**Background**

A server maker needs a hot-swap tray that carries one 2.5-inch SAS or SATA drive, so that staff can change drives from the cold aisle while the server runs. It will buy 500,000 a year.

**Goals**

- One hand swaps the tray without tools, 500 times. Releasing, plugging in and unplugging each take 10 N at most, though the drive's connector resists with up to 25 N.
- The tray itself moves the drive over at least the last 3 mm, both ways, and locks when home.
- It survives a 25 N tug at the grip and a 50 N thumb on the front.
- Two status lights show separately at the front.
- Front-to-rear air carries off the drive's 8 W with a 15 K rise at most.
- The tray is earthed at least 6 mm before home. Openings in its metal front are at most 6 mm on a side.
- Mass without drive: 60 g at most.

**Constraints**

- Drive: SFF-8201, up to 15 mm high, with M3 side holes; screws may enter 3.0 mm. It lies base up, the base 7.4 mm above the bay's mid-height, its connector end 117.3 mm behind the bay's front edge.
- Bay: 73 mm wide, 16.8 to 17.2 mm high between earthed steel faces. Mid-height grooves, 1 mm high, measure 79 mm across their bottoms. Below the right groove the wall is set back 2 mm.
- The left wall has a flat front edge 5 mm wide and, 4 mm behind it, a window 8 by 8 mm.
- The shut tray stands at most 7 mm in front of the bay.
- Two backplane LEDs face forward, 119 mm behind the bay's front edge, 36.55 mm right of centre, 1.95 and 4.2 mm below mid-height.
- Indoor use. Plastics to UL 94 V-0.
- The maker builds server hardware in volume; its lines have no welding or gluing.

# The design

**What the hand and the bay ask**

The connector resists with 25 N and the hand may give 10 N, so a straight pull fails and the tray needs leverage. The harsher loads come from misuse: a 25 N tug on the grip, open or shut, and a 50 N thumb on the front.

Width is the tight dimension. The bay leaves 73 - 69.85 = 3.15 mm for both sides together. The LEDs also sit beside the drive, so light has to travel the tray's whole length.

**Two thin rails and a shallow box**

Plastic rails would need about 1.5 mm of wall to hold countersunk screws. With 70.4 mm between them for the drive, its play and a light guide's wall, they would measure 73.4 mm and not enter the bay. They would not earth the tray either.

I choose one piece of 0.8 mm galvanised steel, DX51D. A plate crosses the front, with a flange above and below, and two rails run back at the sides. Each rail turns outward into a ledge at mid-height, 78 mm across both, which runs in the 79 mm grooves. The body is 15.2 mm high and 72.7 mm wide over its glide and bead.

The drive has a 70.2 mm gap. M3 x 3.5 countersunk screws pass 0.8 mm of steel on the left and 1.0 mm on the right, and enter 2.7 and 2.5 mm once the rails are drawn in.

At 500,000 a year a progressive die pays. It asks for one thickness, open bends and reliefs. The box's free corner closes without welding: a tab on the side ear lies under the top flange, and a half-sheared peg on it enters the flange's hole.

**A lever that both pulls and pushes**

A lever across the front turns 45 degrees on a pin 31.2 mm left of centre. Its claw stands in the bay wall's window; its heel stands in front of the bay's edge. Opening swings the heel 5.8 mm rearward, of which 1.7 mm is free travel, so it drives the tray out by 4.1 mm. Closing brings the claw behind the window's front edge and draws the tray in over about the last 3.5 mm.

The hand bears 48 mm from the pin, near the free end. Where the claw's nose first grazes the window's corner, 4.1 mm from home, its effective arm is about 12 mm. The hand's own push helps, so plugging in takes 25 / (1 + 48 / 12) = 5 N there. Over the last 3.5 mm the arm is about 8 mm or less, which takes under 4 N. The heel's arm grows to 8.3 mm, so unplugging takes 4.3 N square to the lever.

The lever has two cheeks, 1.4 by 7.1 mm, with air passing between them. A 25 N tug against a jammed tray gives 25 x 42 = 1,050 N·mm beside the hub, or about 50 MPa. PC-ABS yields near 55 MPa, so it loses; die-cast zinc, which yields above 200 MPa, has ample margin. The casting is tumbled and nickel plated. A black PC-ABS insert snaps into it and forms the face and air ducts without the weight of zinc.

Wide open, a shoulder on the lever lies flat on the flanges' edges. A 25 N tug straight forward there presses the stop with about 200 N and loads the pin with about 225 N. The top flange, on the pin's 2.0 mm step, sees 225 / 2 / (2.0 x 0.8) = 70 MPa. The pin is cold-headed stainless 304, 2.4 mm thick, with a hollow tail that is flared after fitting. A torsion spring round it starts the lever open.

**A lock that pulling cannot open**

If the catch moved in line with the pull, a tug could work it loose. So it slides across, and its holding face is square to the pull. It overlaps the lever's tooth by 1.1 mm. The button moves 2.5 mm, and a 35-degree ramp turns that into 1.75 mm of catch travel, which clears the tooth by 0.65 mm. On closing, a 45-degree ramp on the tooth pushes the catch aside.

Two equal coil springs return button and catch, each about 0.5 N/mm and compressed 2 mm at rest. Pressed fully, the button needs 2.3 N for its own spring and 0.7 x 2.0 N for the catch's, just under 4 N before friction. The catch is a V-0 grade of PBT: acetal slides better on PC-ABS, but it burns and would miss V-0. A hard thumb runs the button's skirts onto the catch's shoe, and the shoe onto the steel plate.

The bezel houses both. A tug on the locked lever pulls the catch, and so the bezel, forward. Two lugs therefore pass through the steel almost in line with the tooth and are heat-staked behind it, with a post at the far end. The lugs carry 25 / (2 x 3.1 x 0.9) = 4.5 MPa.

**Earthing across an uncertain gap**

The gap on each face varies by 0.4 mm with the bay's height and the tray's play in the grooves, so the contacts must be springs. Fingers cut from the frame's 0.8 mm steel, about 4.1 mm long, would see 1.5 x 210,000 x 0.8 x 0.5 / 4.1² = 7,500 MPa at 0.5 mm of travel. A separate strip of hard stainless 301, 0.05 mm thick, sees about 430 MPa. It has eight fingers on each face, standing 1.4 mm proud, which the bay presses down by 0.33 to 0.73 mm.

**Air through the shield**

The 8 W need 8 / (1.2 x 1,005 x 15) = 0.44 l/s. Three ducts in the insert, 307 mm² together, line up with ducts in the bezel and fourteen holes in the plate, 4.7 mm high and up to 4.45 mm wide. The holes total 270 mm², so air passes them at 1.6 m/s.

At its right end the plate leaves a gap up to 4.4 mm wide and about 13.6 mm high, because the light pipes' lenses come through from the rear. Open, it would be more than twice the 6 mm allowed. The finger strip goes in after the pipes and reaches across with two arms, one above and one below them, which leave 3.4 by 4.5 mm round the pipes and a narrow seam along the side ear.

**Light past the drive**

LEDs on the tray would need power, and the tray has none. Guides between drive and rail would have 0.55 mm of room at most. The free space is under the right ledge, in line with the backplane's LEDs.

Two clear polycarbonate pipes, 1.3 by 1.4 mm, run there and turn inward at the front to two windows, one above the other. They end 0.9 mm from the LEDs. A polished mould forms them, each gated into a lug so that the scar stays off the reflecting walls.

A folded channel of 0.2 mm stainless 304 carries them. Its inner wall lies between drive and rail, and six lanced tabs are flared into three countersunk holes. A black PA6 retainer holds the pipes' rear ends.

**Moulded pieces**

Bezel, insert, button, catch and retainer are injection moulded, with no undercuts that need slides. Only the lever's die has slides, for its cheeks' outsides and the notch between heel and claw.

**Order of assembly**

1. Lay the pipes in the channel and fit the retainer.
2. Slide this group in from the rear, slightly askew, swing it onto the rail and flare its tabs.
3. Clip the finger strip over the plate from behind, its arms above and below the pipes.
4. Load the bezel from behind with the button, its spring, and the catch with its spring. Push it in over the pipes' tips and heat-stake it.
5. Snap the insert into the lever, add the torsion spring, hold the lever open in a fixture, push the pin up from below and flare it.
6. Test the latch and lights, then pack with four bought screws with locking patch.

**Check against the brief**

- Bay and drive fit: met. The shut tray stands 5.7 mm in front of the bay, against 7.
- Mass: met, about 50 g.
- Own travel: met, 4.1 mm out and about 3.5 mm in, against 3.
- Hand forces: just under 4 N to release, about 5 N to plug in, 4.3 N to unplug. Friction comes on top, so to be tested against 10 N. One hand is enough, without tools: the button frees the lever, which springs ajar for the same hand.
- Tug: met by calculation, about 50 MPa in the lever, against 200.
- Thumb: met in the insert, about 25 MPa against 55. Not shown at the lever's free end: until the cheeks land on the flanges, 0.5 mm on, the claw pulls with up to 50 x 48 / 6.8 = 350 N. What claw, pin and connector take has to be worked out before release.
- Earthing: met. The fingers enter the bay 7.8 mm before home.
- Openings: met by the vents. Missed at the light pipes by a seam between the strip's arms and the side ear, only 0.35 mm wide but 6.8 mm long at the upper arm and 0.85 mm at the lower. It runs into the 3.4 by 4.5 mm round the pipes, so together they are one opening 6.8 + 4.45 + 0.85 = 12.1 mm high. Before release, a sprung lip that bears on the ear, yet slides in past the side channel, has to be worked out. The shielding must be measured there.
- Air and visibility of the lights: to be tested in the server. Round a 15 mm drive the lowest bay leaves the air only about 1.8 x 73 = 131 mm², so the pressure drop there must be worked out first. Nothing screens the pipes' rear ends from each other; to show the lights separately they need a web between them that reaches on toward the LEDs, which the model lacks.
- V-0: grades chosen for all the plastics, but the rating depends on thickness. Proof is still needed that each holds it at its thinnest wall, 0.6 mm in the retainer and 1.3 mm in the clear pipes. The PBT catch's friction and wear against the bezel are to be tested over the 500 swaps.
- 500 swaps: to be tested. The fingers are the concern, at an estimated 800 MPa when pressed 0.8 mm.

One more weak spot: the rails' necks are only 6.2 by 0.8 mm. On an empty tray, 1 N sideways at a rail's tip gives 103 / 0.66 = 156 MPa there, so a careless hand can bend it. The screwed-in drive braces both rails. For the empty tray, a bead that stiffens each neck is still to be designed.

The model doesn't yet have the lip that closes the seam at the strip's arms, the web between the pipes' rear ends or the beads that stiffen the rails' necks.

design.py (build123d, millimetres) builds the pieces and their assembly, and ends with product, the parts list, where each made piece names the folder of its shop programs. Its other words: bodies: what moves as one, the first standing still; joins: how the copies of a body hold; joints: a tree, each at 0 in the pose drawn; after: joints that move first; holds_by: the pair that keeps a setting, or hand, or load; flexible: thin and springy; stops: copies that meet at the end of a range; followers: pushed along until they touch; springs: their two ends; order: each copy with the way it comes from, and how far; show: about six seconds of the product at work; stands: false if it is held, hung or bolted down; mounted: what a wall, door or bench holds; set: formed after fitting; beside: lies by the product; part_of: the larger machine; yearly: how many are made in a year; spec: the ratings, loads, sizes and flows of such a product; turn: leaves its place by turning; aside: pushed off its place meanwhile; tools: tool points with their payload. Part 1 of 2:

FILE: design.py
"""2.5-inch hot-swap drive tray. x runs across, y from the front to the rear, z from the tray's middle plane."""
from math import atan, cos, degrees, radians, sin, tan

from build123d import *


# Drive bay, SFF-8201: 69.85 wide, M3 at 14.0 and 90.6 from the connector end, 3.0 from the base
BAY = 35.2                                  # half the gap between the rails; the side channel's wall leaves 70.2
SCREWS_Y, SCREW_Z = (32, 108.6), 4.4
SCREW_HOLE, SCREW_SINK = 4, 5
SCREW_D, SCREW_L, SCREW_HEAD = 3, 3.5, 0.7  # stays within the drive's 3.0 of thread, and the low head within the rail

# Frame
T, R = 0.8, 0.65                            # sheet, inside bend radius
BEND = R + T
HALF, SIDE = 7.6, BAY + T                   # half the height, half the width
FLANGE_Y, PLATE_Y, EAR_Y, RAIL_Y = 7.6, 16.4, 18.8, 123
FLAT_X, FLAT_Y, FLAT_Z = SIDE - BEND, PLATE_Y - R, HALF - BEND      # where the box's bends begin
ROOT_Y, LEDGE_X, LEDGE_Z = PLATE_Y + BEND, SIDE + R, R + T / 2      # and those of the rails
NECK_X, PLATE_END = -34, 30.8               # where the flanges' bends end
TAB_X, TAB_END, TAB_TOP = 31.5, 13.4, HALF - T - 0.05               # the ear's tab lies under the top flange
TAB_Z, LAP_X = TAB_TOP - BEND, 34.9                                 # where its bend begins, and where the flange ends
PEG, PEG_D, PEG_H, PEG_HOLE = (32.95, 10.5), 1.5, 0.45, 1.7         # half-sheared from the tab; locks the box's corner
LEDGE, LEFT_LEDGE_Y, RIGHT_LEDGE_Y, RELIEF_Z = 39, 22, 20, 1.4
PIVOT = (-31.2, 8.5)
PIVOT_HOLE, PIVOT_SINK, RIVET_HOLE, RIVET_SINK = 2.5, 3.4, 2.1, 2.7     # bottom flange and lever; top flange
STOP, STOP_X = 3.3, -33.4                   # the flange's edge that ends the lever's swing: from the pivot, and its inner end
VENT_H, VENT_WEB, VENT_R, VENT_COLUMNS = 4.7, 0.9, 0.5, (3, 2, 2)   # two rows that fill each air duct
NOTCH_X, NOTCH_Y, NOTCH_Z = (14.2, 17.6), 14.2, 5.4                 # window through each flange's bend, for the bezel's lugs
EAR_SLOT_Y, EAR_SLOT_Z = (11.3, 13.5), 3                            # takes the key on the channel's tongue
WINDOW_X, WINDOW_Y, WINDOW_Z = 37.9, (58.5, 66.5), 1.6              # through the right rail and its ledge
STAKES_Y, STAKE_Z, STAKE_HOLE, STAKE_SINK = (24, 70, 116), 4.2, 2.7, 3.6    # the channel is staked into these
GLIDE, GLIDE_D, GLIDE_H = (118, 4.2), 2.4, 0.4
DIMPLE, DIMPLE_D, DIMPLE_H = (-25.8, 12.2), 1.6, 0.2                # steadies the bezel
BEAD, BEAD_L, BEAD_W, BEAD_H = (17.3, -1), 7, 1, 0.3
POST, POST_HOLE = (-26.1, 0), 2.6                                   # takes the bezel's post

# Finger strip. The neighbours press each finger down by 0.3 to 0.8; its tip then slides over the slot's rear edge
STRIP_T, FINGER_W = 0.05, 3.3
FINGERS = [-21.3 + 6.6 * i for i in range(6)] + [19.8, 27.9]
FINGER_Z = 6.9                                  # it rises so far before it turns, and so stands clear of the frame's bend
FINGER = ((1.2, 72, 2.7), (2.2, 63, 1.5))       # each bend's radius and angle, and the straight after it
SLOT_Y, LAST_SLOT = (9.7, 11), (24.4, 9.2)

# Lever
OPEN = 45
LEVER_X, LEVER_D, CHEEK = (-36.5, 19.4), 7.1, 6.2   # CHEEK: half the gap between the cheeks
SLANT = 0.55                                        # of the seam between lever and bezel
SEAT, CAST_DRAFT = 2.2, 2                           # the insert lies on the seat
HUB_X, END_X = (-31.5, -25.2), (13.3, 15.1)         # hub and end post at the seat
MARKS, MARK_D, MARK_DEPTH = ((-24.8, 3.6), (13.6, 3.6)), 3.4, 0.2
TAIL_Y = 2.6
CLAW, CLAW_R = (-38, 10.6), 1.3
HEEL, HEEL_R = (-37, 2.6), 1                        # round nose that bears square on the bay's front
CLAW_Z, HEEL_Z = 3, 4.8
BOSS_D, BOSS_Z, NEST_R, NEST_Z = 4.4, 6.65, 2, 2.9                  # pivot bosses, and the nest that centres the spring
TOOTH_X, TOOTH_Y, TOOTH_Z = 16.7, (9.6, 11.6), 2.5
PIN_D, TAIL_D = PIVOT_HOLE - 0.1, RIVET_HOLE - 0.1                  # the pin's step
TAIL_WALL, TAIL_DEPTH, TAIL_SPARE = 0.3, 0.7, 0.15                  # its hollow end, and the length that the flare takes up

# All mouldings
PLAY, DRAFT, WALL = 0.15, 0.6, 1.2

# Lever insert
DUCTS, DUCT_Z = ((-23.9, -10.8), (-9.2, 0.6), (2.2, 12)), 4.7
INSERT_X, FIELD_X, FIELD_Z, FIELD_DEPTH = -35.8, (-34.7, 17.4), 5.15, 0.8
RECESS_X, RECESS_D = -29, 3.4
BARB_X, BARB_W, BARB_H = sum(DUCTS[1]) / 2, 5, 0.4

# Bezel, button and catch
BEZEL_D, BEZEL_X = FLANGE_Y, -27.6          # its block bears on the steel's front edges
POST_D, POST_BOSS, LUG_T, LUG_Z = 2.4, 3.1, 0.9, 6.5                # a post and two lugs, heat-staked behind the plate
HEAD_H, SPREAD = 1, 2.25                                            # a head's height, and its area over its stem's
BUTTON_X, BUTTON_Z, BUTTON_Y, STROKE = (19.8, 29.2), 5.3, -0.4, 2.5
DISH_D, DISH_DEPTH = 5.8, 0.5
SNUG = 0.05                                                         # play of the button's guides, to which the draft adds as much
SKIRT_X, SHOULDER_Y = (18.8, 29.8), 5.3
POCKET_X, POCKET_Y = (13.1, 30.25), 8                               # the catch's pocket
NOSE_X, STEM_X, CATCH_Z = 15.6, (17.1, 18.7), 2.4
RAMP, RAMP_END, RAMP_ANGLE, CAM_Z = (20, 11), 6.6, 35, 0.5          # the cam: its foot, its end, its angle to the push, its height
THROW = round(STROKE * tan(radians(RAMP_ANGLE)), 2)                 # of the catch
SHOE_X, SHOE_Y = (13.2, 28), (15.1, PLATE_Y - 0.1)                  # runs between the plate and the ends of the pocket's ribs
SPRING_D, SPRING_WIRE, SPRING_FREE, SPRING_L, SPRING_COILS = 2.6, 0.3, 10.8, 8.8, 11    # one for the catch, one for the button
CATCH_SEAT, BUTTON_SEAT = (21.5, 13.3, CAM_Z), (25.5, PLATE_Y - SPRING_L, -2.6)
PIP_D, PIP_H = 1.1, 0.4                                             # on the plate, centres the button's spring

# Lever spring: a torsion coil round the pin
WIRE, COIL_R, COIL_PITCH, COIL_TURNS, PRELOAD = 0.5, 1.6, 0.55, 8, 25
FIXED_LEG, LEVER_LEG = (50, 8.75), (-1.5, 5.7)      # direction and length; one bears on the plate, one in the lever's nest

# Light pipes, side channel and retainer; the pipes' ends face the backplane's LEDs
PIPE_W, PIPE_H, PIPE_X, PIPE_END = 1.3, 1.4, 36.55, 123.4
LENS_X, LENS_Z, LENS_W, LENS_H, LENS_Y = 32.6, 4.2, 2, 2.6, 1.5     # plain windows for the two status symbols
LAND_Z = LENS_Z - LENS_H / 2 - 0.1                                  # half the land between the windows
PIPES_Z = (-LENS_Z, -1.95)
JOG_Y, RISE_Y, PIPE_R = 21.8, (6, 17), 6
PIPE_PLAN = [(LENS_X, LENS_Y), (LENS_X, JOG_Y - PIPE_X + LENS_X), (PIPE_X, JOG_Y), (PIPE_X, PIPE_END)]
GATE_Y, GATE_LUGS = 62, (1.4, 0.6)                                  # the lug under each pipe that takes its gate
SPACER_Y = 28                                                       # a block on each pipe locates it at the channel's front
LEAD_L, LEAD_ANGLE, LENS_CHAMFER = 1.5, 22, 0.2                     # lead-ins in the bezel's slot and on the lenses
CHANNEL_T, CHANNEL_Y, CHANNEL_Z = 0.2, (20.6, 123), -6.6
CHANNEL_X = (BAY - CHANNEL_T, PIPE_X + PIPE_W / 2 + 0.1 + CHANNEL_T)
INNER_Y, INNER_Z = 22.2, 7.2                                        # the inner wall lies on the rail, under the drive screws
STAKE_EDGE = 4.2                                                    # above the pipes it runs on so far past the end stakes
LANCE_W, LANCE_L, LANCE_ROOT = 1.4, 1.2, 0.6                        # each stake is two lanced tabs, their roots so far from its middle
LANCE_GAP = 1.5 * CHANNEL_T                                         # the slot round each tab, which also relieves its bend
LANCE_LEAN, LANCE_RUN, LANCE_FLARE = 60, 0.35, 42                   # once set: the angle to the wall in the hole, the run there, the angle in the countersink
TONGUE_Z, TONGUE_ANGLE = (-4.9, -1.2), 60
KEY, KEY_L, KEY_W, KEY_H = (sum(EAR_SLOT_Y) / 2, 0), 4.8, 1, 0.5
SPOT_D, SPOT_H = 0.8, 0.1
SPOTS = ((27.5, PIPES_Z[0]), (27.5, PIPES_Z[1]), (98, -5))
RETAINER_X, RETAINER_Y, RETAINER_WALL = (BAY + SNUG, 38), (115.2, 118), 0.8


def seam(y):
    """Where the lever's slanted end lies at depth y."""
    return LEVER_X[1] - SLANT * y


def shoulder(y):
    """Where the lever's shoulder lies at depth y; wide open, it is flat against the flange's edge."""
    return PIVOT[0] + (STOP + (y - PIVOT[1]) * cos(radians(OPEN))) / sin(radians(OPEN))


def ramp(y):
    """Where the cam between button and catch lies at depth y."""
    return RAMP[0] + (RAMP[1] - y) * tan(radians(RAMP_ANGLE))


def box(u0, u1, v0, v1, r=0):
    return [(u0, v0, r), (u1, v0, r), (u1, v1, r), (u0, v1, r)]


# Flat faces of the sheet-metal pieces: corners (u, v) or (u, v, radius)
PLATE = box(-FLAT_X, PLATE_END, -FLAT_Z, FLAT_Z)
VENTS = [box(x0 + i * pitch, x0 + (i + 1) * pitch - VENT_WEB, z, z + VENT_H, VENT_R)
         for (x0, x1), n in zip(DUCTS, VENT_COLUMNS) for pitch in [(x1 - x0 + VENT_WEB) / n]
         for i in range(n) for z in (-VENT_WEB / 2 - VENT_H, VENT_WEB / 2)]
STOP_Y = PIVOT[1] - STOP
PIVOT_EAR = [(NECK_X, FLAT_Y), (NECK_X, FLAT_Y - 0.5, 0.4), (-SIDE, FLAT_Y - 0.5, 0.5), (-SIDE, STOP_Y, 0.5),
             (STOP_X, STOP_Y, 1), (STOP_X + 1, STOP_Y + 0.3, 1), (shoulder(STOP_Y + 0.3) - 0.45, STOP_Y + 0.3, 3), (shoulder(FLANGE_Y) - 0.45, FLANGE_Y, 1)]
TOP_FLANGE = [*PIVOT_EAR, (LAP_X, FLANGE_Y, 0.4), (LAP_X, TAB_END, 1), (PEG[0], FLAT_Y - 0.5, 1), (PLATE_END, FLAT_Y - 0.5, 0.4), (PLATE_END, FLAT_Y)]
BOTTOM_FLANGE = [*PIVOT_EAR, (FLAT_X, FLANGE_Y), (FLAT_X, EAR_Y), (FLAT_X - 0.5, EAR_Y, 0.4), (PLATE_END + 1, 16.6, 0.5),
                 (PLATE_END + 1, FLAT_Y - 0.6, 0.4), (PLATE_END, FLAT_Y - 0.6, 0.4), (PLATE_END, FLAT_Y)]
TAB = [(FLAT_X, FLANGE_Y), (FLAT_X, TAB_END), (TAB_X, TAB_END, 0.4), (TAB_X, FLANGE_Y, 0.4)]
RAIL_END = [(RAIL_Y, LEDGE_Z), (RAIL_Y, HALF, 1.2)]
RIGHT_RAIL = [(FLANGE_Y, -FLAT_Z), (EAR_Y, -FLAT_Z), (EAR_Y, RELIEF_Z, 0.5), (RIGHT_LEDGE_Y, RELIEF_Z, 0.3), (RIGHT_LEDGE_Y, LEDGE_Z), *RAIL_END,
              (15.7, HALF, 1.2), (15.7, TAB_Z - 0.6, 0.6), (TAB_END, TAB_Z - 0.6, 0.5), (TAB_END, TAB_Z), (FLANGE_Y, TAB_Z)]
LEFT_RAIL = [(ROOT_Y, -FLAT_Z), (19, -FLAT_Z, 0.6), (LEFT_LEDGE_Y - 1.2, -2, 1), (LEFT_LEDGE_Y - 1.2, RELIEF_Z, 0.5), (LEFT_LEDGE_Y, RELIEF_Z, 0.3),
             (LEFT_LEDGE_Y, LEDGE_Z), *RAIL_END, (19.3, HALF, 0.8), (19.3, FLAT_Z, 0.5), (ROOT_Y, FLAT_Z)]
LEDGE_END = [(LEDGE, 117, 1), (LEDGE_X + 0.6, RAIL_Y, 0.4), (LEDGE_X, RAIL_Y)]
RIGHT_LEDGE = [(LEDGE_X, RIGHT_LEDGE_Y), (LEDGE, RIGHT_LEDGE_Y, 0.6), *LEDGE_END]
LEFT_LEDGE = [(-x, *rest) for x, *rest in [(LEDGE_X, LEFT_LEDGE_Y), (37.6, LEFT_LEDGE_Y, 0.4), (37.6, 30.6, 0.6), (LEDGE, 32, 0.6), *LEDGE_END]]
SLOTS = [(x - FINGER_W / 2 - 0.2, x + FINGER_W / 2 + 0.2, *SLOT_Y) for x in FINGERS[:-1]]
SLOTS.append((LAST_SLOT[0], FINGERS[-1] + FINGER_W / 2 + 0.2, LAST_SLOT[1], SLOT_Y[1]))
STRIP_X, WEB_Z = (POST[0] - POST_HOLE, CHANNEL_X[0] - PLAY), FLAT_Z - 0.1
HALF_WEB = [(STRIP_X[0], WEB_Z, 0.4), (NOTCH_X[0], WEB_Z, 0.2), (NOTCH_X[0], NOTCH_Z, 0.4),
            (NOTCH_X[1], NOTCH_Z, 0.4), (NOTCH_X[1], WEB_Z, 0.2), (STRIP_X[1], WEB_Z, 0.4)]
# Two arms reach across the gap beside the plate, but for a seam at the side ear; the notch between them is open to the right, so that the strip slides on past the light pipes
ARMS_X, ARMS_Z = LENS_X - LENS_W / 2, (PIPES_Z[0] - PIPE_H / 2 - 2 * PLAY, PIPES_Z[1] + PIPE_H / 2 + 0.5)
PIPE_NOTCH = [(STRIP_X[1], ARMS_Z[1], 0.3), (ARMS_X, ARMS_Z[1], 0.4), (ARMS_X, ARMS_Z[0], 0.4), (STRIP_X[1], ARMS_Z[0], 0.3)]
WEB = [*HALF_WEB, *PIPE_NOTCH, *[(x, -z, r) for x, z, r in HALF_WEB[::-1]]]
FOOT_Z, CRADLE_Z = CHANNEL_Z + 2 * CHANNEL_T, PIPES_Z[0] - PIPE_H / 2 - RETAINER_WALL - 0.1
FORK = [(CHANNEL_Y[1], FOOT_Z), (CHANNEL_Y[1], CRADLE_Z + 0.6, 0.2), (RETAINER_Y[1] + 0.1, CRADLE_Z + 0.6, 0.1)]
LAP_Y = (STAKES_Y[0] - STAKE_EDGE, STAKES_Y[-1] + STAKE_EDGE)
INNER_WALL = [(INNER_Y, FOOT_Z), *FORK, (RETAINER_Y[1] + 0.1, 0, 0.5), (LAP_Y[1], 0, 1), (LAP_Y[1], INNER_Z, 1),
              (LAP_Y[0], INNER_Z, 1), (LAP_Y[0], INNER_Y - LAP_Y[0], 1), (INNER_Y, 0, 1)]
HALF_LANCE_SLOT = [(LANCE_ROOT + LANCE_L, LANCE_W / 2, 0), (LANCE_ROOT - LANCE_GAP / 2, LANCE_W / 2, 0.1),
                   (LANCE_ROOT - LANCE_GAP / 2, LANCE_W / 2 + LANCE_GAP, 0.1), (LANCE_ROOT + LANCE_L + LANCE_GAP, LANCE_W / 2 + LANCE_GAP, LANCE_GAP)]
LANCE_SLOT = [*HALF_LANCE_SLOT, *[(y, -z, r) for y, z, r in HALF_LANCE_SLOT[::-1]]]
OUTER_WALL = [(CHANNEL_Y[0], FOOT_Z), *FORK, (RETAINER_Y[1] + 0.1, CRADLE_Z, 0.1), (RETAINER_Y[0] - 0.1, CRADLE_Z, 0.1),
              (RETAINER_Y[0] - 0.1, -T / 2, 0.3), (CHANNEL_Y[0], -T / 2, 0.3)]
# The tongue steps in from the outer wall and goes on as a strap behind the ear
TONGUE_L = (CHANNEL_X[1] - BAY - 3 * CHANNEL_T * (1 - cos(radians(TONGUE_ANGLE)))) / sin(radians(TONGUE_ANGLE))
STRAP_Y = CHANNEL_Y[0] - 3 * CHANNEL_T * sin(radians(TONGUE_ANGLE)) - TONGUE_L * cos(radians(TONGUE_ANGLE))
STRAP = [(STRAP_Y, TONGUE_Z[0]), (STRAP_Y, TONGUE_Z[1]), (STRAP_Y - 2, TONGUE_Z[1], 0.4), (STRAP_Y - 4.5, EAR_SLOT_Z + 1, 1),
         (EAR_SLOT_Y[0] - 1, EAR_SLOT_Z + 1, 1), (EAR_SLOT_Y[0] - 1, TONGUE_Z[0], 1)]

# The lever's hub and the heel's arm from above, hollowed so that the bay's corner never meets it
HUB = [(HUB_X[0], SEAT), (HUB_X[1] + 1, SEAT), (HUB_X[1] + 1, LEVER_D), (-28.2, LEVER_D, 0.5), (-29.2, 11, 2),
       (-35.2, CLAW[1] + CLAW_R, 0.5), (-35.6, CLAW[1]), (-35.4, 7.2, 1)]
HEEL_ARM = [(HEEL[0], SEAT), (HUB_X[0] + 0.5, SEAT), (-34, 6), (-34.5, HEEL[1] + HEEL_R, 1.2), (HEEL[0], HEEL[1] + HEEL_R)]


def slab(plane, corners, thickness, start=0):
    """An outline with rounded corners, extruded from start along the plane's normal."""
    with BuildPart() as part:
        with BuildSketch(plane.offset(start)) as sketch:
            Polygon(*[c[:2] for c in corners], align=None)
            for u, v, r in (c for c in corners if len(c) > 2 and c[2]):
                fillet(sketch.vertices().sort_by_distance((u, v, 0))[0], r)
        extrude(amount=thickness, dir=plane.z_dir)
    return part.part


def prism(x, height, y, draft, z=0, r=0):
    """A moulded block, x[0] to x[1] wide at y[0], that narrows by the draft toward y[1]; a negative draft widens."""
    grow = 2 * abs(y[1] - y[0]) * sin(radians(max(-draft, 0)))
    wide, narrow = y if draft >= 0 else y[::-1]
    with BuildPart() as part:
        with BuildSketch() as sketch:
            Rectangle(x[1] - x[0] + grow, height + grow)
            if r:
                fillet(sketch.vertices(), r + grow / 2)
        extrude(amount=abs(narrow - wide), taper=abs(draft))
    return Plane((sum(x) / 2, wide, z), (1, 0, 0), (0, narrow - wide, 0)).location * part.part


def bend(centre, start, axis, length, t=T, r=R, angle=90):
    """A bend in sheet that turns from the direction start about the axis."""
    with BuildPart() as part:
        with BuildSketch(Plane.XZ):
            with Locations((r, 0)):
                Rectangle(t, length, align=Align.MIN)
        revolve(axis=Axis.Z, revolution_arc=angle)
    return Plane(centre, start, axis).location * part.part


def emboss(plane, d, h, length=None, t=T):
    """An emboss that rises from the plane: the metal it adds, and the hollow behind."""
    with BuildPart() as part:
        with BuildSketch():
            SlotOverall(length + 2 * h, d + 2 * h) if length else Circle(d / 2 + h)
        extrude(amount=h, taper=45)
    return plane.location * part.part, plane.offset(-t).location * part.part

def make_frame():
    with BuildPart() as frame:
        # box: vented plate, two flanges, side ear with its tab under the top flange
        add(slab(Plane.XZ, PLATE, -T, -PLATE_Y))
        add(slab(Plane.XY, TOP_FLANGE, -T, HALF))
        add(slab(Plane.XY, BOTTOM_FLANGE, T, -HALF))
        add(slab(Plane.XY, TAB, -T, TAB_TOP))
        add(bend((NECK_X, FLAT_Y, FLAT_Z), (0, 1, 0), (1, 0, 0), PLATE_END - NECK_X))
        add(bend((NECK_X, FLAT_Y, -FLAT_Z), (0, 0, -1), (1, 0, 0), PLATE_END - NECK_X))
        add(bend((FLAT_X, FLANGE_Y, -FLAT_Z), (1, 0, 0), (0, 1, 0), EAR_Y - FLANGE_Y))
        add(bend((FLAT_X, FLANGE_Y, TAB_Z), (0, 0, 1), (0, 1, 0), TAB_END - FLANGE_Y))
        # rails, each with a ledge that runs in the bay's guide
        add(slab(Plane.YZ, RIGHT_RAIL, T, BAY))
        add(slab(Plane.YZ, LEFT_RAIL, -T, -BAY))
        add(bend((-FLAT_X, ROOT_Y, -FLAT_Z), (-1, 0, 0), (0, 0, 1), 2 * FLAT_Z))
        add(bend((LEDGE_X, RIGHT_LEDGE_Y, LEDGE_Z), (0, 0, -1), (0, 1, 0), RAIL_Y - RIGHT_LEDGE_Y))
        add(bend((-LEDGE_X, LEFT_LEDGE_Y, LEDGE_Z), (1, 0, 0), (0, 1, 0), RAIL_Y - LEFT_LEDGE_Y))
        add([slab(Plane.XY, ledge, T, -T / 2) for ledge in (LEFT_LEDGE, RIGHT_LEDGE)])
        # vents, slots and windows
        add([slab(Plane.XZ, vent, -T, -PLATE_Y) for vent in VENTS], mode=Mode.SUBTRACT)
        with BuildSketch(Plane.XZ.offset(-PLATE_Y)):
            with Locations(POST):
                Circle(POST_HOLE / 2)
        extrude(amount=-T, mode=Mode.SUBTRACT)
        add([slab(Plane.XY, box(*slot, 0.4), 2 * HALF, -HALF) for slot in SLOTS], mode=Mode.SUBTRACT)
        add([slab(Plane.XY, box(*NOTCH_X, NOTCH_Y, EAR_Y, 0.4), s * HALF, s * NOTCH_Z) for s in (1, -1)], mode=Mode.SUBTRACT)
        add(slab(Plane.YZ, box(*EAR_SLOT_Y, -EAR_SLOT_Z, EAR_SLOT_Z, 0.7), T, BAY), mode=Mode.SUBTRACT)
        add(slab(Plane.XY, box(BAY - 1, WINDOW_X, *WINDOW_Y, 0.4), -HALF, WINDOW_Z), mode=Mode.SUBTRACT)
        # the tab's peg in the top flange's hole
        for z, d, h, mode in (HALF, PEG_HOLE, -T, Mode.SUBTRACT), (TAB_TOP, PEG_D, PEG_H, Mode.ADD), (TAB_TOP - T, PEG_D, PEG_H, Mode.SUBTRACT):
            with BuildSketch(Plane((*PEG, z))):
                Circle(d / 2)
            extrude(amount=h, mode=mode)
        # countersinks for the drive screws, the channel's stakes and the pivot pin
        with Locations([Plane((s * SIDE, y, SCREW_Z), z_dir=(s, 0, 0)) for s in (1, -1) for y in SCREWS_Y]):
            CounterSinkHole(SCREW_HOLE / 2, SCREW_SINK / 2, T, 90)
        with Locations([Plane((SIDE, y, STAKE_Z), z_dir=(1, 0, 0)) for y in STAKES_Y]):
            CounterSinkHole(STAKE_HOLE / 2, STAKE_SINK / 2, T, 90)
        for s, hole, sink in (1, RIVET_HOLE, RIVET_SINK), (-1, PIVOT_HOLE, PIVOT_SINK):
            with Locations(Plane((*PIVOT, s * HALF), z_dir=(0, 0, s))):
                CounterSinkHole(hole / 2, sink / 2, T, 90)
        # a glide on the left rail, a dimple on top, a bead in the ear, a pip on the plate
        forms = [emboss(Plane((-SIDE, *GLIDE), z_dir=(-1, 0, 0)), GLIDE_D, GLIDE_H),
                 emboss(Plane((*DIMPLE, HALF - T), z_dir=(0, 0, -1)), DIMPLE_D, DIMPLE_H),
                 emboss(Plane((SIDE, *BEAD), (0, 0, 1), (1, 0, 0)), BEAD_W, BEAD_H, BEAD_L),
                 emboss(Plane((BUTTON_SEAT[0], PLATE_Y, BUTTON_SEAT[2]), z_dir=(0, -1, 0)), PIP_D, PIP_H)]
        for metal, hollow in forms:
            add(metal)
            add(hollow, mode=Mode.SUBTRACT)
    return frame.part


def make_finger_strip():
    with BuildPart() as finger:
        with BuildSketch(Plane.YZ):
            with BuildLine():
                run = Line((PLATE_Y + T, WEB_Z), (PLATE_Y + T, FINGER_Z))
                for radius, angle, straight in FINGER:
                    arc = JernArc(run @ 1, run % 1, radius, angle)
                    run = Line(arc @ 1, arc @ 1 + (arc % 1) * straight)
                offset(amount=STRIP_T, side=Side.RIGHT)
            make_face()
        extrude(amount=FINGER_W / 2, both=True)
    with BuildPart() as strip:
        add(slab(Plane.XZ, WEB, -STRIP_T, -PLATE_Y - T))
        add([slab(Plane.XZ, vent, -STRIP_T, -PLATE_Y - T) for vent in VENTS], mode=Mode.SUBTRACT)
        with BuildSketch(Plane.XZ.offset(-PLATE_Y - T)):
            with Locations(POST):
                Circle(POST_HOLE / 2)
        extrude(amount=-STRIP_T, mode=Mode.SUBTRACT)
        with Locations([Location((x, 0, 0), (0, turn, 0)) for x in FINGERS for turn in (0, 180)]):
            add(finger.part)
    return strip.part


def lever_rooms():
    """Hollows between the cheeks: from the front beside the tooth and in the hub, from the rear the window and the barbs' grooves"""
    rear = (SEAT, 4 * LEVER_D)
    with BuildPart() as core_out:
        add(prism((-30.6, HUB_X[1] - 1.5), 9.4, (SEAT, SEAT + 2.4), 5, r=0.8))
        fillet(core_out.faces().sort_by(Axis.Y)[-1].edges(), 0.4)
    return ([prism((END_X[1], LEVER_X[1] + 5), 2 * CHEEK, (SEAT, TOOTH_Y[0]), CAST_DRAFT), core_out.part],
            [prism((HUB_X[1], END_X[0]), 2 * CHEEK, rear, -CAST_DRAFT),
             prism((BARB_X - BARB_W / 2 - 0.3, BARB_X + BARB_W / 2 + 0.3), 2 * (CHEEK + BARB_H), (SEAT - PLAY, rear[1]), -CAST_DRAFT)])


def nest():
    """Room for the lever spring and the sweep of its fixed leg"""
    floor = PIVOT[1] - NEST_R
    plan = [(PIVOT[0] - NEST_R + 0.5, floor, 1.5), (HUB_X[1] + 2, floor), (HUB_X[1] + 2, PLATE_Y), (-SIDE - 0.3, PLATE_Y)]
    with BuildPart() as room:
        add(slab(Plane.XY, plan, 2 * HALF, -HALF))
        add(prism((-LEDGE, HUB_X[1] + 3), 2 * NEST_Z, (floor, PLATE_Y), -CAST_DRAFT), mode=Mode.INTERSECT)
        fillet([edge for face in room.faces().sort_by(Axis.Z)[::len(room.faces()) - 1] for edge in face.edges()], 0.4)
    return room.part


def cam_draft(half):
    """A wedge that narrows toward the tips of heel and claw."""
    root, tip = HUB_X[0] + 1, CLAW[0] - 2 * CLAW_R
    narrow = half - (root - tip) * tan(radians(CAST_DRAFT / 2))
    return slab(Plane.XZ, [(root, -half), (root, half), (tip, narrow), (tip, -narrow)], -PLATE_Y)


def make_lever(drilled=True):
    left, right = LEVER_X
    cheek = [(left, 0, 1.2), (right, 0, 0.3), (seam(LEVER_D), LEVER_D, 0.5), (shoulder(LEVER_D), LEVER_D, 1),
             (shoulder(TAIL_Y), TAIL_Y, 1), (left, TAIL_Y, 1.2)]
    with BuildPart() as cams:
        add(slab(Plane.XY, HEEL_ARM, 2 * HEEL_Z, -HEEL_Z))
        with Locations(HEEL):
            Cylinder(HEEL_R, 2 * HEEL_Z)
        add(cam_draft(HEEL_Z), mode=Mode.INTERSECT)
        with BuildSketch():
            with Locations((CLAW[0] + 1.7, CLAW[1])):
                SlotCenterToCenter(3.4, 2 * CLAW_R)
        add(extrude(amount=CLAW_Z, both=True, mode=Mode.PRIVATE) & cam_draft(CLAW_Z))
    with BuildPart() as lever:
        # two cheeks, joined by the hub and the end post
        add([slab(Plane.XY, cheek, s * (HALF - CHEEK), s * CHEEK) for s in (1, -1)])
        add(slab(Plane.XY, HUB, 2 * CHEEK, -CHEEK))
        add(slab(Plane.XY, [(END_X[0], SEAT), (seam(SEAT), SEAT), (seam(LEVER_D), LEVER_D, 0.5), (END_X[0], LEVER_D)], 2 * CHEEK, -CHEEK))
        with Locations(PIVOT):
            Cylinder(BOSS_D / 2, 2 * BOSS_Z)
        # heel, which prises against the bay's front, and claw, which locks in the bay wall's slot
        add(cams.part)
        # latch tooth with its lead-in
        add(prism((END_X[0] + 0.2, TOOTH_X + 0.1), 2 * TOOTH_Z, (LEVER_D, TOOTH_Y[1]), CAST_DRAFT))
        add(slab(Plane.XY, [(TOOTH_X + 1, TOOTH_Y[0] - 0.6), (TOOTH_X + 1, TOOTH_Y[1]), (END_X[1], TOOTH_Y[1])], 2 * CHEEK, -CHEEK), mode=Mode.SUBTRACT)
        add([room for rooms in lever_rooms() for room in rooms], mode=Mode.SUBTRACT)
        add(nest(), mode=Mode.SUBTRACT)
        with Locations([(*at, s * HALF) for at in MARKS for s in (1, -1)]):
            Cylinder(MARK_D / 2, 2 * MARK_DEPTH, mode=Mode.SUBTRACT)
        if drilled:
            with Locations(PIVOT):
                Hole(PIVOT_HOLE / 2)
    return lever.part


def insert_vents():
    return [prism(x, 2 * DUCT_Z, (FIELD_DEPTH, LEVER_D), -DRAFT, r=0.3) for x in DUCTS]


def make_lever_insert():
    left, half = INSERT_X, CHEEK - 0.1
    with BuildPart() as insert:
        # face, gussets beside the heel, and the duct behind the vents
        add(slab(Plane.XY, [(left, 0, 0.3), (seam(SEAT), 0, 0.3), (seam(SEAT), SEAT), (left, SEAT)], 2 * half, -half))
        gusset = [(left + 0.2, SEAT), (HUB_X[0] - 0.2, SEAT), (-33.5, 4.5), (-34.1, 4.5)]
        add([slab(Plane.XY, gusset, -s * WALL, s * half) for s in (1, -1)])
        add(prism((HUB_X[1] + PLAY, END_X[0] - PLAY), 2 * half, (SEAT, LEVER_D - 0.1), DRAFT))
        # barbs that snap into the cheeks at mid-span, where the duct's wall and the cheek both give
        for s in (1, -1):
            barb = [(SEAT, s * (half - 0.5)), (SEAT, s * (half + BARB_H)), (SEAT + 0.5, s * (half + BARB_H)), (SEAT + 2.8, s * (half - 0.5))]
            add(slab(Plane.YZ, barb, BARB_W, BARB_X - BARB_W / 2))
        # sunk field, vents and round recess
        add(prism(FIELD_X, 2 * FIELD_Z, (0, FIELD_DEPTH), 5, r=0.4), mode=Mode.SUBTRACT)
        add(insert_vents(), mode=Mode.SUBTRACT)
        with Locations(Plane((RECESS_X, FIELD_DEPTH, 0), z_dir=(0, -1, 0))):
            CounterBoreHole(0.5, RECESS_D / 2, 0.45, SEAT)
    return insert.part


def pin_profile(riveted):
    """Head, shank, a cone that leads it in and carries the top flange, and a hollow tail that flares without swelling the shank, (r, z)"""
    r, bore, sink = TAIL_D / 2, TAIL_D / 2 - TAIL_WALL, (RIVET_SINK - TAIL_D) / 2
    step = HALF - T - (PIN_D - RIVET_HOLE) / 2
    flared = [(r, HALF - sink), (r + sink, HALF), (bore + sink, HALF), (bore, HALF - sink)]
    end = flared if riveted else [(r, HALF + TAIL_SPARE), (bore, HALF + TAIL_SPARE)]
    return [(0, -HALF), (PIVOT_SINK / 2, -HALF), (PIN_D / 2, (PIVOT_SINK - PIN_D) / 2 - HALF), (PIN_D / 2, step), (r, step + PIN_D / 2 - r),
            *end, (bore, HALF - TAIL_DEPTH), (0, HALF - TAIL_DEPTH)]


def make_pivot_pin(riveted=True):
    with BuildPart() as pin:
        with BuildSketch(Plane.XZ):
            Polygon(*pin_profile(riveted), align=None)
        revolve(axis=Axis.Z)
    return pin.part


def lever_spring_path():
    turns = COIL_TURNS + (180 - FIXED_LEG[0] + LEVER_LEG[0]) / 360
    with BuildLine() as path:
        coil = Helix(COIL_PITCH, turns * COIL_PITCH, COIL_R, mode=Mode.PRIVATE)
        coil = Location((0, 0, -turns * COIL_PITCH / 2), (0, 0, FIXED_LEG[0] + 90)) * coil
        Line(coil @ 0 + Vector(FIXED_LEG[1], 0).rotate(Axis.Z, FIXED_LEG[0]), coil @ 0)
        add(coil)
        Line(coil @ 1, coil @ 1 + Vector(LEVER_LEG[1], 0).rotate(Axis.Z, LEVER_LEG[0]))
    return path.wire(), turns


def make_lever_spring():
    path, _ = lever_spring_path()
    with BuildPart() as spring:
        with BuildSketch(Plane(path @ 0, z_dir=path % 0)):
            Circle(WIRE / 2)
        sweep(path=path, is_frenet=True)
    return spring.part


def bezel_rooms():
    """The hollows that open to the rear: air ducts, room for the lever spring's leg, the button's bore, the catch's pocket, the pipes' slot"""
    bore, high = (BUTTON_X[0] - SNUG, BUTTON_X[1] + SNUG), 2 * (BUTTON_Z + PLAY)
    slot, ribs = (LENS_X - LENS_W / 2 - 0.1, LENS_X + LENS_W / 2 + 0.1), (POCKET_Y, SHOE_Y[0] - SNUG)
    roof = LAND_Z + LENS_H + 0.2
    with BuildPart() as rooms:
        add([prism((x0, min(x1, POCKET_X[0] - WALL)), 2 * FIELD_Z, (BEZEL_D, PLATE_Y), -DRAFT, r=0.6) for x0, x1 in DUCTS])
        add(prism((BEZEL_X - 1, DUCTS[0][0] - WALL), 2 * FIELD_Z, (BEZEL_D, PLATE_Y), -DRAFT))
        with BuildSketch(Plane.XZ.offset(-BEZEL_D)):
            with Locations(POST):
                Circle(POST_BOSS / 2)
        extrude(amount=BEZEL_D - PLATE_Y, taper=0.5, mode=Mode.SUBTRACT)
        add(prism(POCKET_X, high + 0.04, (POCKET_Y, PLATE_Y), -DRAFT))
        for s in (1, -1):
            # ribs that guide the button's skirts, and ribs beside the catch's spring
            add(prism((STEM_X[0] - 0.5, bore[0]), 2, ribs, DRAFT, s * (BUTTON_Z - 0.2)), mode=Mode.SUBTRACT)
            add(prism((POCKET_X[1] - 0.8, POCKET_X[1] + 1), 1.1, ribs, DRAFT, CAM_Z + s * (SPRING_D / 2 + 0.7)), mode=Mode.SUBTRACT)
            add(prism((SKIRT_X[0] - SNUG, POCKET_X[1] - 0.03), WALL + 2 * PLAY, (SHOULDER_Y, PLATE_Y), -DRAFT, s * (BUTTON_Z - WALL / 2)))
            add(prism(slot, LENS_H + 0.2, (0, LENS_Y), 0, s * LENS_Z, r=0.6))
        add(prism(bore, high - 0.1, (0, PLATE_Y), -DRAFT))
        add(prism((POCKET_X[0], STEM_X[0]), high - 0.1, (SEAT, PLATE_Y), -DRAFT))
        add(prism(slot, 2 * roof, (LENS_Y, PLATE_Y), -0.5))
        # lead-ins for the lenses: a funnel at the slot's mouth, a ramp where its roof begins, a wedge between the windows
        add(prism(slot, 2 * roof, (PLATE_Y - LEAD_L, PLATE_Y), -LEAD_ANGLE))
        roof_ramp = [(BEZEL_D - LEAD_L, roof), (BEZEL_D, roof), (BEZEL_D, roof + LEAD_L * tan(radians(LEAD_ANGLE)))]
        add(slab(Plane.YZ, roof_ramp, slot[1] - slot[0], slot[0]))
        wedge = [(LENS_Y, -LAND_Z), (LENS_Y + LEAD_L, LEAD_L - LAND_Z), (LENS_Y + LEAD_L, LAND_Z - LEAD_L), (LENS_Y, LAND_Z)]
        add(slab(Plane.YZ, wedge, 2 * LENS_W, LENS_X - LENS_W), mode=Mode.SUBTRACT)
        add(prism((TAB_X - 0.1, SIDE), 4, (BEZEL_D, PLATE_Y), -0.5, TAB_Z + 2))     # for the ear's tab
    return rooms.part


def make_bezel(staked=True):
    low, high = T - HALF + PLAY, HALF - T - DIMPLE_H + 0.02
    with BuildPart() as bezel:
        # block that shows, with the slanted seam toward the lever
        add(prism((0, SIDE), 2 * HALF, (BEZEL_D, 0), 1.5, r=0.6))
        chamfer(bezel.faces().sort_by(Axis.Y)[0].edges(), 0.3)
        add(slab(Plane.XY, [(-1, -1), (seam(-1) + 0.4, -1), (seam(BEZEL_D) + 0.4, BEZEL_D), (-1, BEZEL_D)], 2 * HALF, -HALF), mode=Mode.SUBTRACT)
        add(prism((STEM_X[0], BUTTON_X[0]), 2 * (BUTTON_Z + PLAY), (SEAT, 0), 0), mode=Mode.SUBTRACT)
        # body inside the frame, its rear edges clear of the bends
        add(prism((BEZEL_X, CHANNEL_X[0] - PLAY), high - low, (BEZEL_D, PLATE_Y), 0.5, (high + low) / 2, r=0.3))
        for s in (1, -1):
            bevel = [(PLATE_Y, s * (FLAT_Z - 0.1)), (PLATE_Y, s * HALF), (PLATE_Y - BEND - 0.1, s * HALF)]
            add(slab(Plane.YZ, bevel, 2 * SIDE, -SIDE), mode=Mode.SUBTRACT)
        add(bezel_rooms(), mode=Mode.SUBTRACT)
        # a post and two lugs through plate and finger strip, with the heads that are melted from them
        head = (HEAD_H, SPREAD) if staked else (HEAD_H * SPREAD, 1)
        for start, length, spread in (PLATE_Y - R, R + T + STRIP_T, 1), (PLATE_Y + T + STRIP_T, *head):
            with BuildSketch(Plane.XZ.offset(-start)):
                with Locations(POST):
                    Circle(POST_D / 2 * spread ** 0.5)
                with Locations([(sum(NOTCH_X) / 2, s * (LUG_Z - LUG_T * spread / 2)) for s in (1, -1)]):
                    Rectangle(NOTCH_X[1] - NOTCH_X[0] - 2 * PLAY, LUG_T * spread)
            extrude(amount=-length)
    return bezel.part


def button_hollow():
    return prism((BUTTON_X[0] + WALL, BUTTON_X[1] - WALL), 2 * (BUTTON_Z - WALL), (BUTTON_Y + 1.5, SHOULDER_Y), -DRAFT, r=0.3)

def make_button():
    x0, x1 = BUTTON_X
    tip, skirt = RAMP[1] - STROKE - 0.2, (SHOULDER_Y, SHOE_Y[0] - STROKE)
    seat_x, seat_y, seat_z = BUTTON_SEAT
    with BuildPart() as button:
        add(prism(BUTTON_X, 2 * BUTTON_Z, (SHOULDER_Y, BUTTON_Y), DRAFT, r=0.5))
        chamfer(button.faces().sort_by(Axis.Y)[0].edges(), 0.25)
        add(button_hollow(), mode=Mode.SUBTRACT)
        # skirts: their shoulders keep it in the bezel, their ends stop on the catch's shoe
        add([prism(SKIRT_X, WALL - 0.1, skirt, DRAFT, s * (BUTTON_Z - WALL / 2 + 0.05)) for s in (1, -1)])
        # wedge that drives the catch
        wedge = [(x0 + 0.5, 0.5), (ramp(0.5), 0.5), (ramp(tip), tip), (x0 + WALL, tip), (x0 + WALL, SHOULDER_Y), (x0 + 0.5, SHOULDER_Y)]
        add(slab(Plane.XY, wedge, 2 * BUTTON_Z, -BUTTON_Z) & prism(BUTTON_X, WALL, (0, tip), DRAFT, CAM_Z))
        # rib and peg for its spring
        add(prism((seat_x - 0.65, seat_x + 0.65), 3.4, (0.5, seat_y), DRAFT, seat_z - 0.4))
        add(prism((seat_x - 0.55, seat_x + 0.55), 1.5, (seat_y, skirt[1]), DRAFT, seat_z))
        # dish for the fingertip
        with BuildSketch(Plane(((x0 + x1) / 2, BUTTON_Y, 0), z_dir=(0, 1, 0))):
            Circle(DISH_D / 2)
        extrude(amount=DISH_DEPTH, taper=55, mode=Mode.SUBTRACT)
    return button.part


def make_catch():
    """Slides across behind the button; its nose stands before the lever's tooth"""
    front, nose, back = POCKET_Y + 0.1, TOOTH_Y[0] - 0.08, RAMP[1] + 1.4
    post = CATCH_SEAT[0]
    body = [(NOSE_X, nose), (NOSE_X, front + 1.1), (NOSE_X + 1.1, front), (STEM_X[1], front), (STEM_X[1], RAMP[1], 0.2), RAMP,
            (ramp(RAMP_END), RAMP_END), (ramp(RAMP_END) + 1.3, RAMP_END, 0.3), (post, back - 0.7), (post, SHOE_Y[0] + 0.5),
            (post - 1.6, SHOE_Y[0] + 0.5), (post - 1.6, back, 0.4), (STEM_X[0], back, 0.6), (STEM_X[0], nose, 0.2)]
    with BuildPart() as catch:
        add(slab(Plane.XY, body, 2 * CATCH_Z, -CATCH_Z))
        for s in (1, -1):
            with BuildSketch(Plane.XY.offset(CAM_Z)):
                with Locations((SHOE_X[0], SHOE_Y[0])):
                    Rectangle(SHOE_X[1] - SHOE_X[0], SHOE_Y[1] - SHOE_Y[0], align=Align.MIN)
            extrude(amount=s * (BUTTON_Z + 0.1) - CAM_Z, taper=DRAFT)
        # room for the button's spring, and a peg for its own
        top = BUTTON_SEAT[2] + SPRING_D / 2 + 0.4
        add(slab(Plane.XZ, [(post + 0.6, top), (SIDE, top), (SIDE, -HALF), (post + 0.5, -HALF)], -PLATE_Y), mode=Mode.SUBTRACT)
        with BuildSketch(Plane(CATCH_SEAT, z_dir=(1, 0, 0))):
            Circle(SPRING_D / 2 - SPRING_WIRE - 0.1)
        extrude(amount=5.5, taper=2)
    return catch.part


def make_catch_spring():
    with BuildPart() as spring:
        with BuildSketch():
            Circle(SPRING_D / 2)
            Circle(SPRING_D / 2 - SPRING_WIRE, mode=Mode.SUBTRACT)
        extrude(amount=SPRING_L)
    return spring.part


def pipe_rise(z_lens, z_rail):
    """A pipe's middle line from the side, (y, z)."""
    return [(LENS_Y, z_lens), *([(RISE_Y[0], z_lens), (RISE_Y[1], z_rail)] if z_lens != z_rail else []), (PIPE_END, z_rail)]


def light_pipe(z_lens, z_rail, gate_lug, spacer_z):
    inward = -1 if z_lens > 0 else 1
    with BuildPart() as pipe:
        for plane, points, width, mode in (Plane.XY, PIPE_PLAN, PIPE_W, Mode.ADD), (Plane.YZ, pipe_rise(z_lens, z_rail), PIPE_H, Mode.INTERSECT):
            with BuildSketch(plane):
                with BuildLine():
                    FilletPolyline(points, radius=PIPE_R) if len(points) > 2 else Line(points)
                trace(line_width=width)
            extrude(amount=LEDGE, both=True, mode=mode)
        # lens, flared from the pipe
        add(prism((LENS_X - LENS_W / 2, LENS_X + LENS_W / 2), LENS_H, (LENS_Y, 0), 0, z_lens, r=0.5))
        for y, w, h, r in (LENS_Y, LENS_W, LENS_H, 0.5), (RISE_Y[0] - 1, PIPE_W - 0.1, PIPE_H - 0.1, 0.2):
            with BuildSketch(Plane((LENS_X, y, z_lens), (1, 0, 0), (0, 1, 0))):
                RectangleRounded(w, h, r)
        loft()
        chamfer(pipe.faces().sort_by(Axis.Y)[0].edges(), LENS_CHAMFER)
        # stops on the bezel's wedge and before the retainer
        stop = [(0, 0.8), (0, 0), (0.6, -0.6), (1.2, -0.6), (1.2, 0.8)]
        add(slab(Plane.YZ, [(LENS_Y + y, -inward * (LAND_Z + z)) for y, z in stop], PIPE_W - 0.2, LENS_X - PIPE_W / 2 + 0.1))
        with Locations((PIPE_X, RETAINER_Y[0] - 0.85, z_rail + PIPE_H / 2)):
            Box(PIPE_W, 1.5, 1.2)
        # lug that keeps the gate's scar off the reflecting wall
        with Locations((PIPE_X, GATE_Y, z_rail - PIPE_H / 2)):
            Box(PIPE_W, PIPE_W, gate_lug, align=(Align.CENTER, Align.CENTER, Align.MAX))
        # spacer between the channel's walls; the two, one on the other, fill the room from its floor to the ledge
        add(slab(Plane.XZ, box(BAY + SNUG, PIPE_X + PIPE_W / 2, *spacer_z, 0.3), -WALL, -SPACER_Y))
    return pipe.part


def make_upper_pipe():
    return light_pipe(LENS_Z, PIPES_Z[1], GATE_LUGS[1], (sum(PIPES_Z) / 2, -T / 2 - PLAY))


def make_lower_pipe():
    return light_pipe(-LENS_Z, PIPES_Z[0], GATE_LUGS[0], (CHANNEL_Z + CHANNEL_T + 0.1, sum(PIPES_Z) / 2))


def make_pipe_retainer():
    y0, y1 = RETAINER_Y
    w, h = PIPE_W / 2 + SNUG, PIPE_H / 2 + SNUG
    with BuildPart() as retainer:
        add(slab(Plane.XZ, box(*RETAINER_X, CRADLE_Z + 0.1, -T / 2 - PLAY, 0.2), y0 - y1, -y0))
        add([slab(Plane.XZ, box(PIPE_X - w, PIPE_X + w, z - h, z + h), y0 - y1, -y0) for z in PIPES_Z], mode=Mode.SUBTRACT)
        # prongs that shade the pipes' ends
        add([prism((PIPE_X + w, RETAINER_X[1]), PIPE_H, (y1, PIPE_END), 0.5, z) for z in PIPES_Z])
    return retainer.part


def lance(staked):
    """One tab of a stake, about the stake's middle: upright from the die, or flared into the rail's countersink."""
    t = CHANNEL_T
    with BuildPart() as tab:
        with BuildSketch():
            with BuildLine() as middle:
                arc = JernArc((t / 2, LANCE_ROOT), (0, 1), 1.5 * t, -LANCE_LEAN if staked else -90)
                if staked:
                    run = Line(arc @ 1, arc @ 1 + (arc % 1) * LANCE_RUN)
                    arc = JernArc(run @ 1, run % 1, 1.5 * t, LANCE_LEAN - LANCE_FLARE)
                Line(arc @ 1, arc @ 1 + (arc % 1) * (LANCE_L - middle.wire().length))
            trace(line_width=t)
        extrude(amount=LANCE_W / 2, both=True)
    return tab.part


def make_side_channel(staked=True):
    t, (x0, x1), high = CHANNEL_T, CHANNEL_X, TONGUE_Z[1] - TONGUE_Z[0]
    with BuildPart() as channel:
        # trough, with holes for the drive screws in its tall inner wall
        add(slab(Plane.XY, box(x0 + 2 * t, x1 - 2 * t, *CHANNEL_Y), t, CHANNEL_Z))
        add(bend((x1 - 2 * t, CHANNEL_Y[0], FOOT_Z), (1, 0, 0), (0, 1, 0), CHANNEL_Y[1] - CHANNEL_Y[0], t, t))
        add(bend((x0 + 2 * t, INNER_Y, FOOT_Z), (0, 0, -1), (0, 1, 0), CHANNEL_Y[1] - INNER_Y, t, t))
        add(slab(Plane.YZ, OUTER_WALL, -t, x1))
        add(slab(Plane.YZ, INNER_WALL, t, x0))
        with Locations([Plane((BAY, y, SCREW_Z), z_dir=(1, 0, 0)) for y in SCREWS_Y]):
            Hole(SCREW_HOLE / 2, t)
        # tongue that covers the pipes' jog and runs in behind the ear
        root = (x1 - 2 * t, CHANNEL_Y[0], TONGUE_Z[1])
        add(bend(root, (1, 0, 0), (0, 0, -1), high, t, t, TONGUE_ANGLE))
        add(Location(root, (0, 0, -TONGUE_ANGLE)) * slab(Plane.YZ, box(-TONGUE_L, 0, -high, 0), t, t))
        add(bend((BAY + t, STRAP_Y, TONGUE_Z[1]), (-1, 0, 0), (0, 0, -1), high, t, t, TONGUE_ANGLE))
        add(slab(Plane.YZ, STRAP, t, x0))
        # key in the ear's slot, and spots that steady the pipes
        forms = [emboss(Plane((BAY, *KEY), (0, 0, 1), (1, 0, 0)), KEY_W, KEY_H, KEY_L, t)]
        forms += [emboss(Plane((x1 - t, *at), z_dir=(-1, 0, 0)), SPOT_D, SPOT_H, t=t) for at in SPOTS]
        for metal, hollow in forms:
            add(metal)
            add(hollow, mode=Mode.SUBTRACT)
        # three pairs of tabs that enter the rail's holes, and are flared in their countersinks after fitting
        with Locations([Location((x0, y, STAKE_Z), (turn, 0, 0)) for y in STAKES_Y for turn in (0, 180)]):
            for outline in LANCE_SLOT, box(LANCE_ROOT, LANCE_ROOT + LANCE_L, -LANCE_W / 2, LANCE_W / 2):
                add(slab(Plane.YZ, outline, t), mode=Mode.SUBTRACT)
            add(lance(staked))
    return channel.part


def make_drive_screw():
    with BuildPart() as screw:
        Cylinder(SCREW_D / 2, SCREW_L, align=(Align.CENTER, Align.CENTER, Align.MAX))
        Cone(SCREW_SINK / 2 - SCREW_HEAD, SCREW_SINK / 2, SCREW_HEAD, align=(Align.CENTER, Align.CENTER, Align.MAX))
        with PolarLocations(0, 2, angular_range=180):
            Box(2.6, 0.6, 2.4, mode=Mode.SUBTRACT)
    return screw.part


(ROOT_R, ROOT_ANGLE, RISE), (CROWN_R, _, _) = FINGER
MID = FINGER_Z + (ROOT_R - CROWN_R) * sin(radians(ROOT_ANGLE)) + RISE * cos(radians(ROOT_ANGLE)) + CROWN_R + STRIP_T
SCREW_TILT = degrees(atan((SCREW_SINK - SCREW_D) / 2 / SCREW_L))
LOOSE_SCREWS = ((59, 35, 100), (54, 42, 60), (54, 53, 65), (63, 50, 20))
LEG_TIPS = [[*(lever_spring_path()[0] @ end + Vector(*PIVOT, MID))] for end in (0, 1)]
CATCH_SPRING = [[CATCH_SEAT[0] + run, CATCH_SEAT[1], CATCH_SEAT[2] + MID] for run in (0, SPRING_L)]
BUTTON_SPRING = [[BUTTON_SEAT[0], BUTTON_SEAT[1] + run, BUTTON_SEAT[2] + MID] for run in (0, SPRING_L)]

if __name__ == "__main__":
    up, screw = Location((0, 0, MID)), Rot(0, 90 - SCREW_TILT, 0)
    rim = SCREW_SINK / 2 * cos(radians(SCREW_TILT))
    drive_screw, catch_spring = make_drive_screw(), make_catch_spring()
    assembly = Compound(children=[
        up * make_frame(),  # Frame-1
        up * make_finger_strip(),  # Finger strip-1
        up * make_bezel(),  # Bezel-1
        up * make_button(),  # Button-1
        up * make_catch(),  # Catch-1
        Location(CATCH_SPRING[0], (0, 90, 0)) * catch_spring,  # Catch spring-1
        Location(BUTTON_SPRING[0], (-90, 0, 0)) * catch_spring,  # Catch spring-2
        up * make_lever(),  # Lever-1
        up * make_lever_insert(),  # Lever insert-1
        Location((*PIVOT, MID)) * make_lever_spring(),  # Lever spring-1
        Location((*PIVOT, MID)) * make_pivot_pin(),  # Pivot pin-1
        up * make_upper_pipe(),  # Upper pipe-1
        up * make_lower_pipe(),  # Lower pipe-1
        up * make_pipe_retainer(),  # Pipe retainer-1
        up * make_side_channel(),  # Side channel-1
        *[Location((x, y, rim), (0, 0, turn)) * screw * drive_screw for x, y, turn in LOOSE_SCREWS],  # Drive screw
    ])

product = {
    "name": "2.5-inch hot-swap drive tray",
    "yearly": 500000,
    "pieces": {
        "Frame": {"folder": "frame", "material": "galvanised steel DX51D", "finish": "zinc steel"},
        "Finger strip": {"folder": "finger_strip", "material": "stainless spring steel 301", "finish": "stainless steel", "flexible": True},
        "Bezel": {"folder": "bezel", "material": "PC-ABS V0", "finish": "black plastic", "set": True},
        "Button": {"folder": "button", "material": "PC-ABS V0", "finish": "black plastic"},
        "Catch": {"folder": "catch", "material": "PBT V0", "finish": "black plastic"},
        "Catch spring": {"folder": "catch_spring", "material": "stainless spring steel 301", "finish": "stainless steel"},
        "Lever": {"folder": "lever", "material": "zinc", "finish": "nickel"},
        "Lever insert": {"folder": "lever_insert", "material": "PC-ABS V0", "finish": "black plastic"},
        "Lever spring": {"folder": "lever_spring", "material": "stainless spring steel 301", "finish": "stainless steel"},
        "Pivot pin": {"folder": "pivot_pin", "material": "stainless steel 304", "finish": "stainless steel", "set": True},
        "Upper pipe": {"folder": "upper_pipe", "material": "PC V0", "finish": "clear"},
        "Lower pipe": {"folder": "lower_pipe", "material": "PC V0", "finish": "clear"},
        "Pipe retainer": {"folder": "pipe_retainer", "material": "PA6 V0", "finish": "black plastic"},
        "Side channel": {"folder": "side_channel", "material": "stainless steel 304", "finish": "stainless steel", "set": True},
        "Drive screw": {"bought": "countersunk cross-recess drive screw M3x3.5, 5 mm undercut head, with locking patch",
                        "material": "steel", "finish": "zinc steel", "grams": 0.3,
                        "threads": [{"male": True, "d": SCREW_D, "pitch": 0.5, "from": [0, 0, -SCREW_HEAD], "to": [0, 0, -SCREW_L]}]},
    },
    "bodies": {"frame": ["Frame-1"], "lever": ["Lever-1", "Lever insert-1"], "button": ["Button-1"], "catch": ["Catch-1"]},
    "joins": [["Finger strip-1", "Frame-1", "snap"], ["Bezel-1", "Frame-1", "stake"], ["Bezel-1", "Finger strip-1", "stake"],
              ["Pivot pin-1", "Frame-1", "stake"], ["Side channel-1", "Frame-1", "stake"], ["Lever insert-1", "Lever-1", "snap"]],
    "joints": [
        {"name": "button", "type": "slide", "on": "frame", "moves": "button", "at": [sum(BUTTON_X) / 2, 0, MID], "axis": [0, 1, 0], "range": [0, STROKE]},
        {"name": "catch", "type": "slide", "on": "frame", "moves": "catch", "at": CATCH_SPRING[0], "axis": [1, 0, 0], "range": [0, THROW]},
        # only opening needs the button: in closing, the tooth pushes the catch aside
        {"name": "lever", "type": "hinge", "on": "frame", "moves": "lever", "at": [*PIVOT, MID], "axis": [0, 0, -1], "range": [0, OPEN],
         "after": {"button": STROKE}, "holds_by": ["Catch-1", "Lever-1"]},
    ],
    "stops": [{"joint": "button", "at": 0, "between": ["Button-1", "Bezel-1"]}, {"joint": "button", "at": STROKE, "between": ["Button-1", "Catch-1"]},
              {"joint": "lever", "at": OPEN, "between": ["Lever-1", "Frame-1"]}],
    "followers": [{"joint": "catch", "between": ["Catch-1", "Button-1", "Lever-1"], "toward": -1}],
    "springs": [{"copy": "Catch spring-1", "from": ["catch", CATCH_SPRING[0]], "to": ["frame", CATCH_SPRING[1]]},
                {"copy": "Catch spring-2", "from": ["button", BUTTON_SPRING[0]], "to": ["frame", BUTTON_SPRING[1]]},
                {"copy": "Lever spring-1", "from": ["frame", LEG_TIPS[0]], "to": ["lever", LEG_TIPS[1]]}],
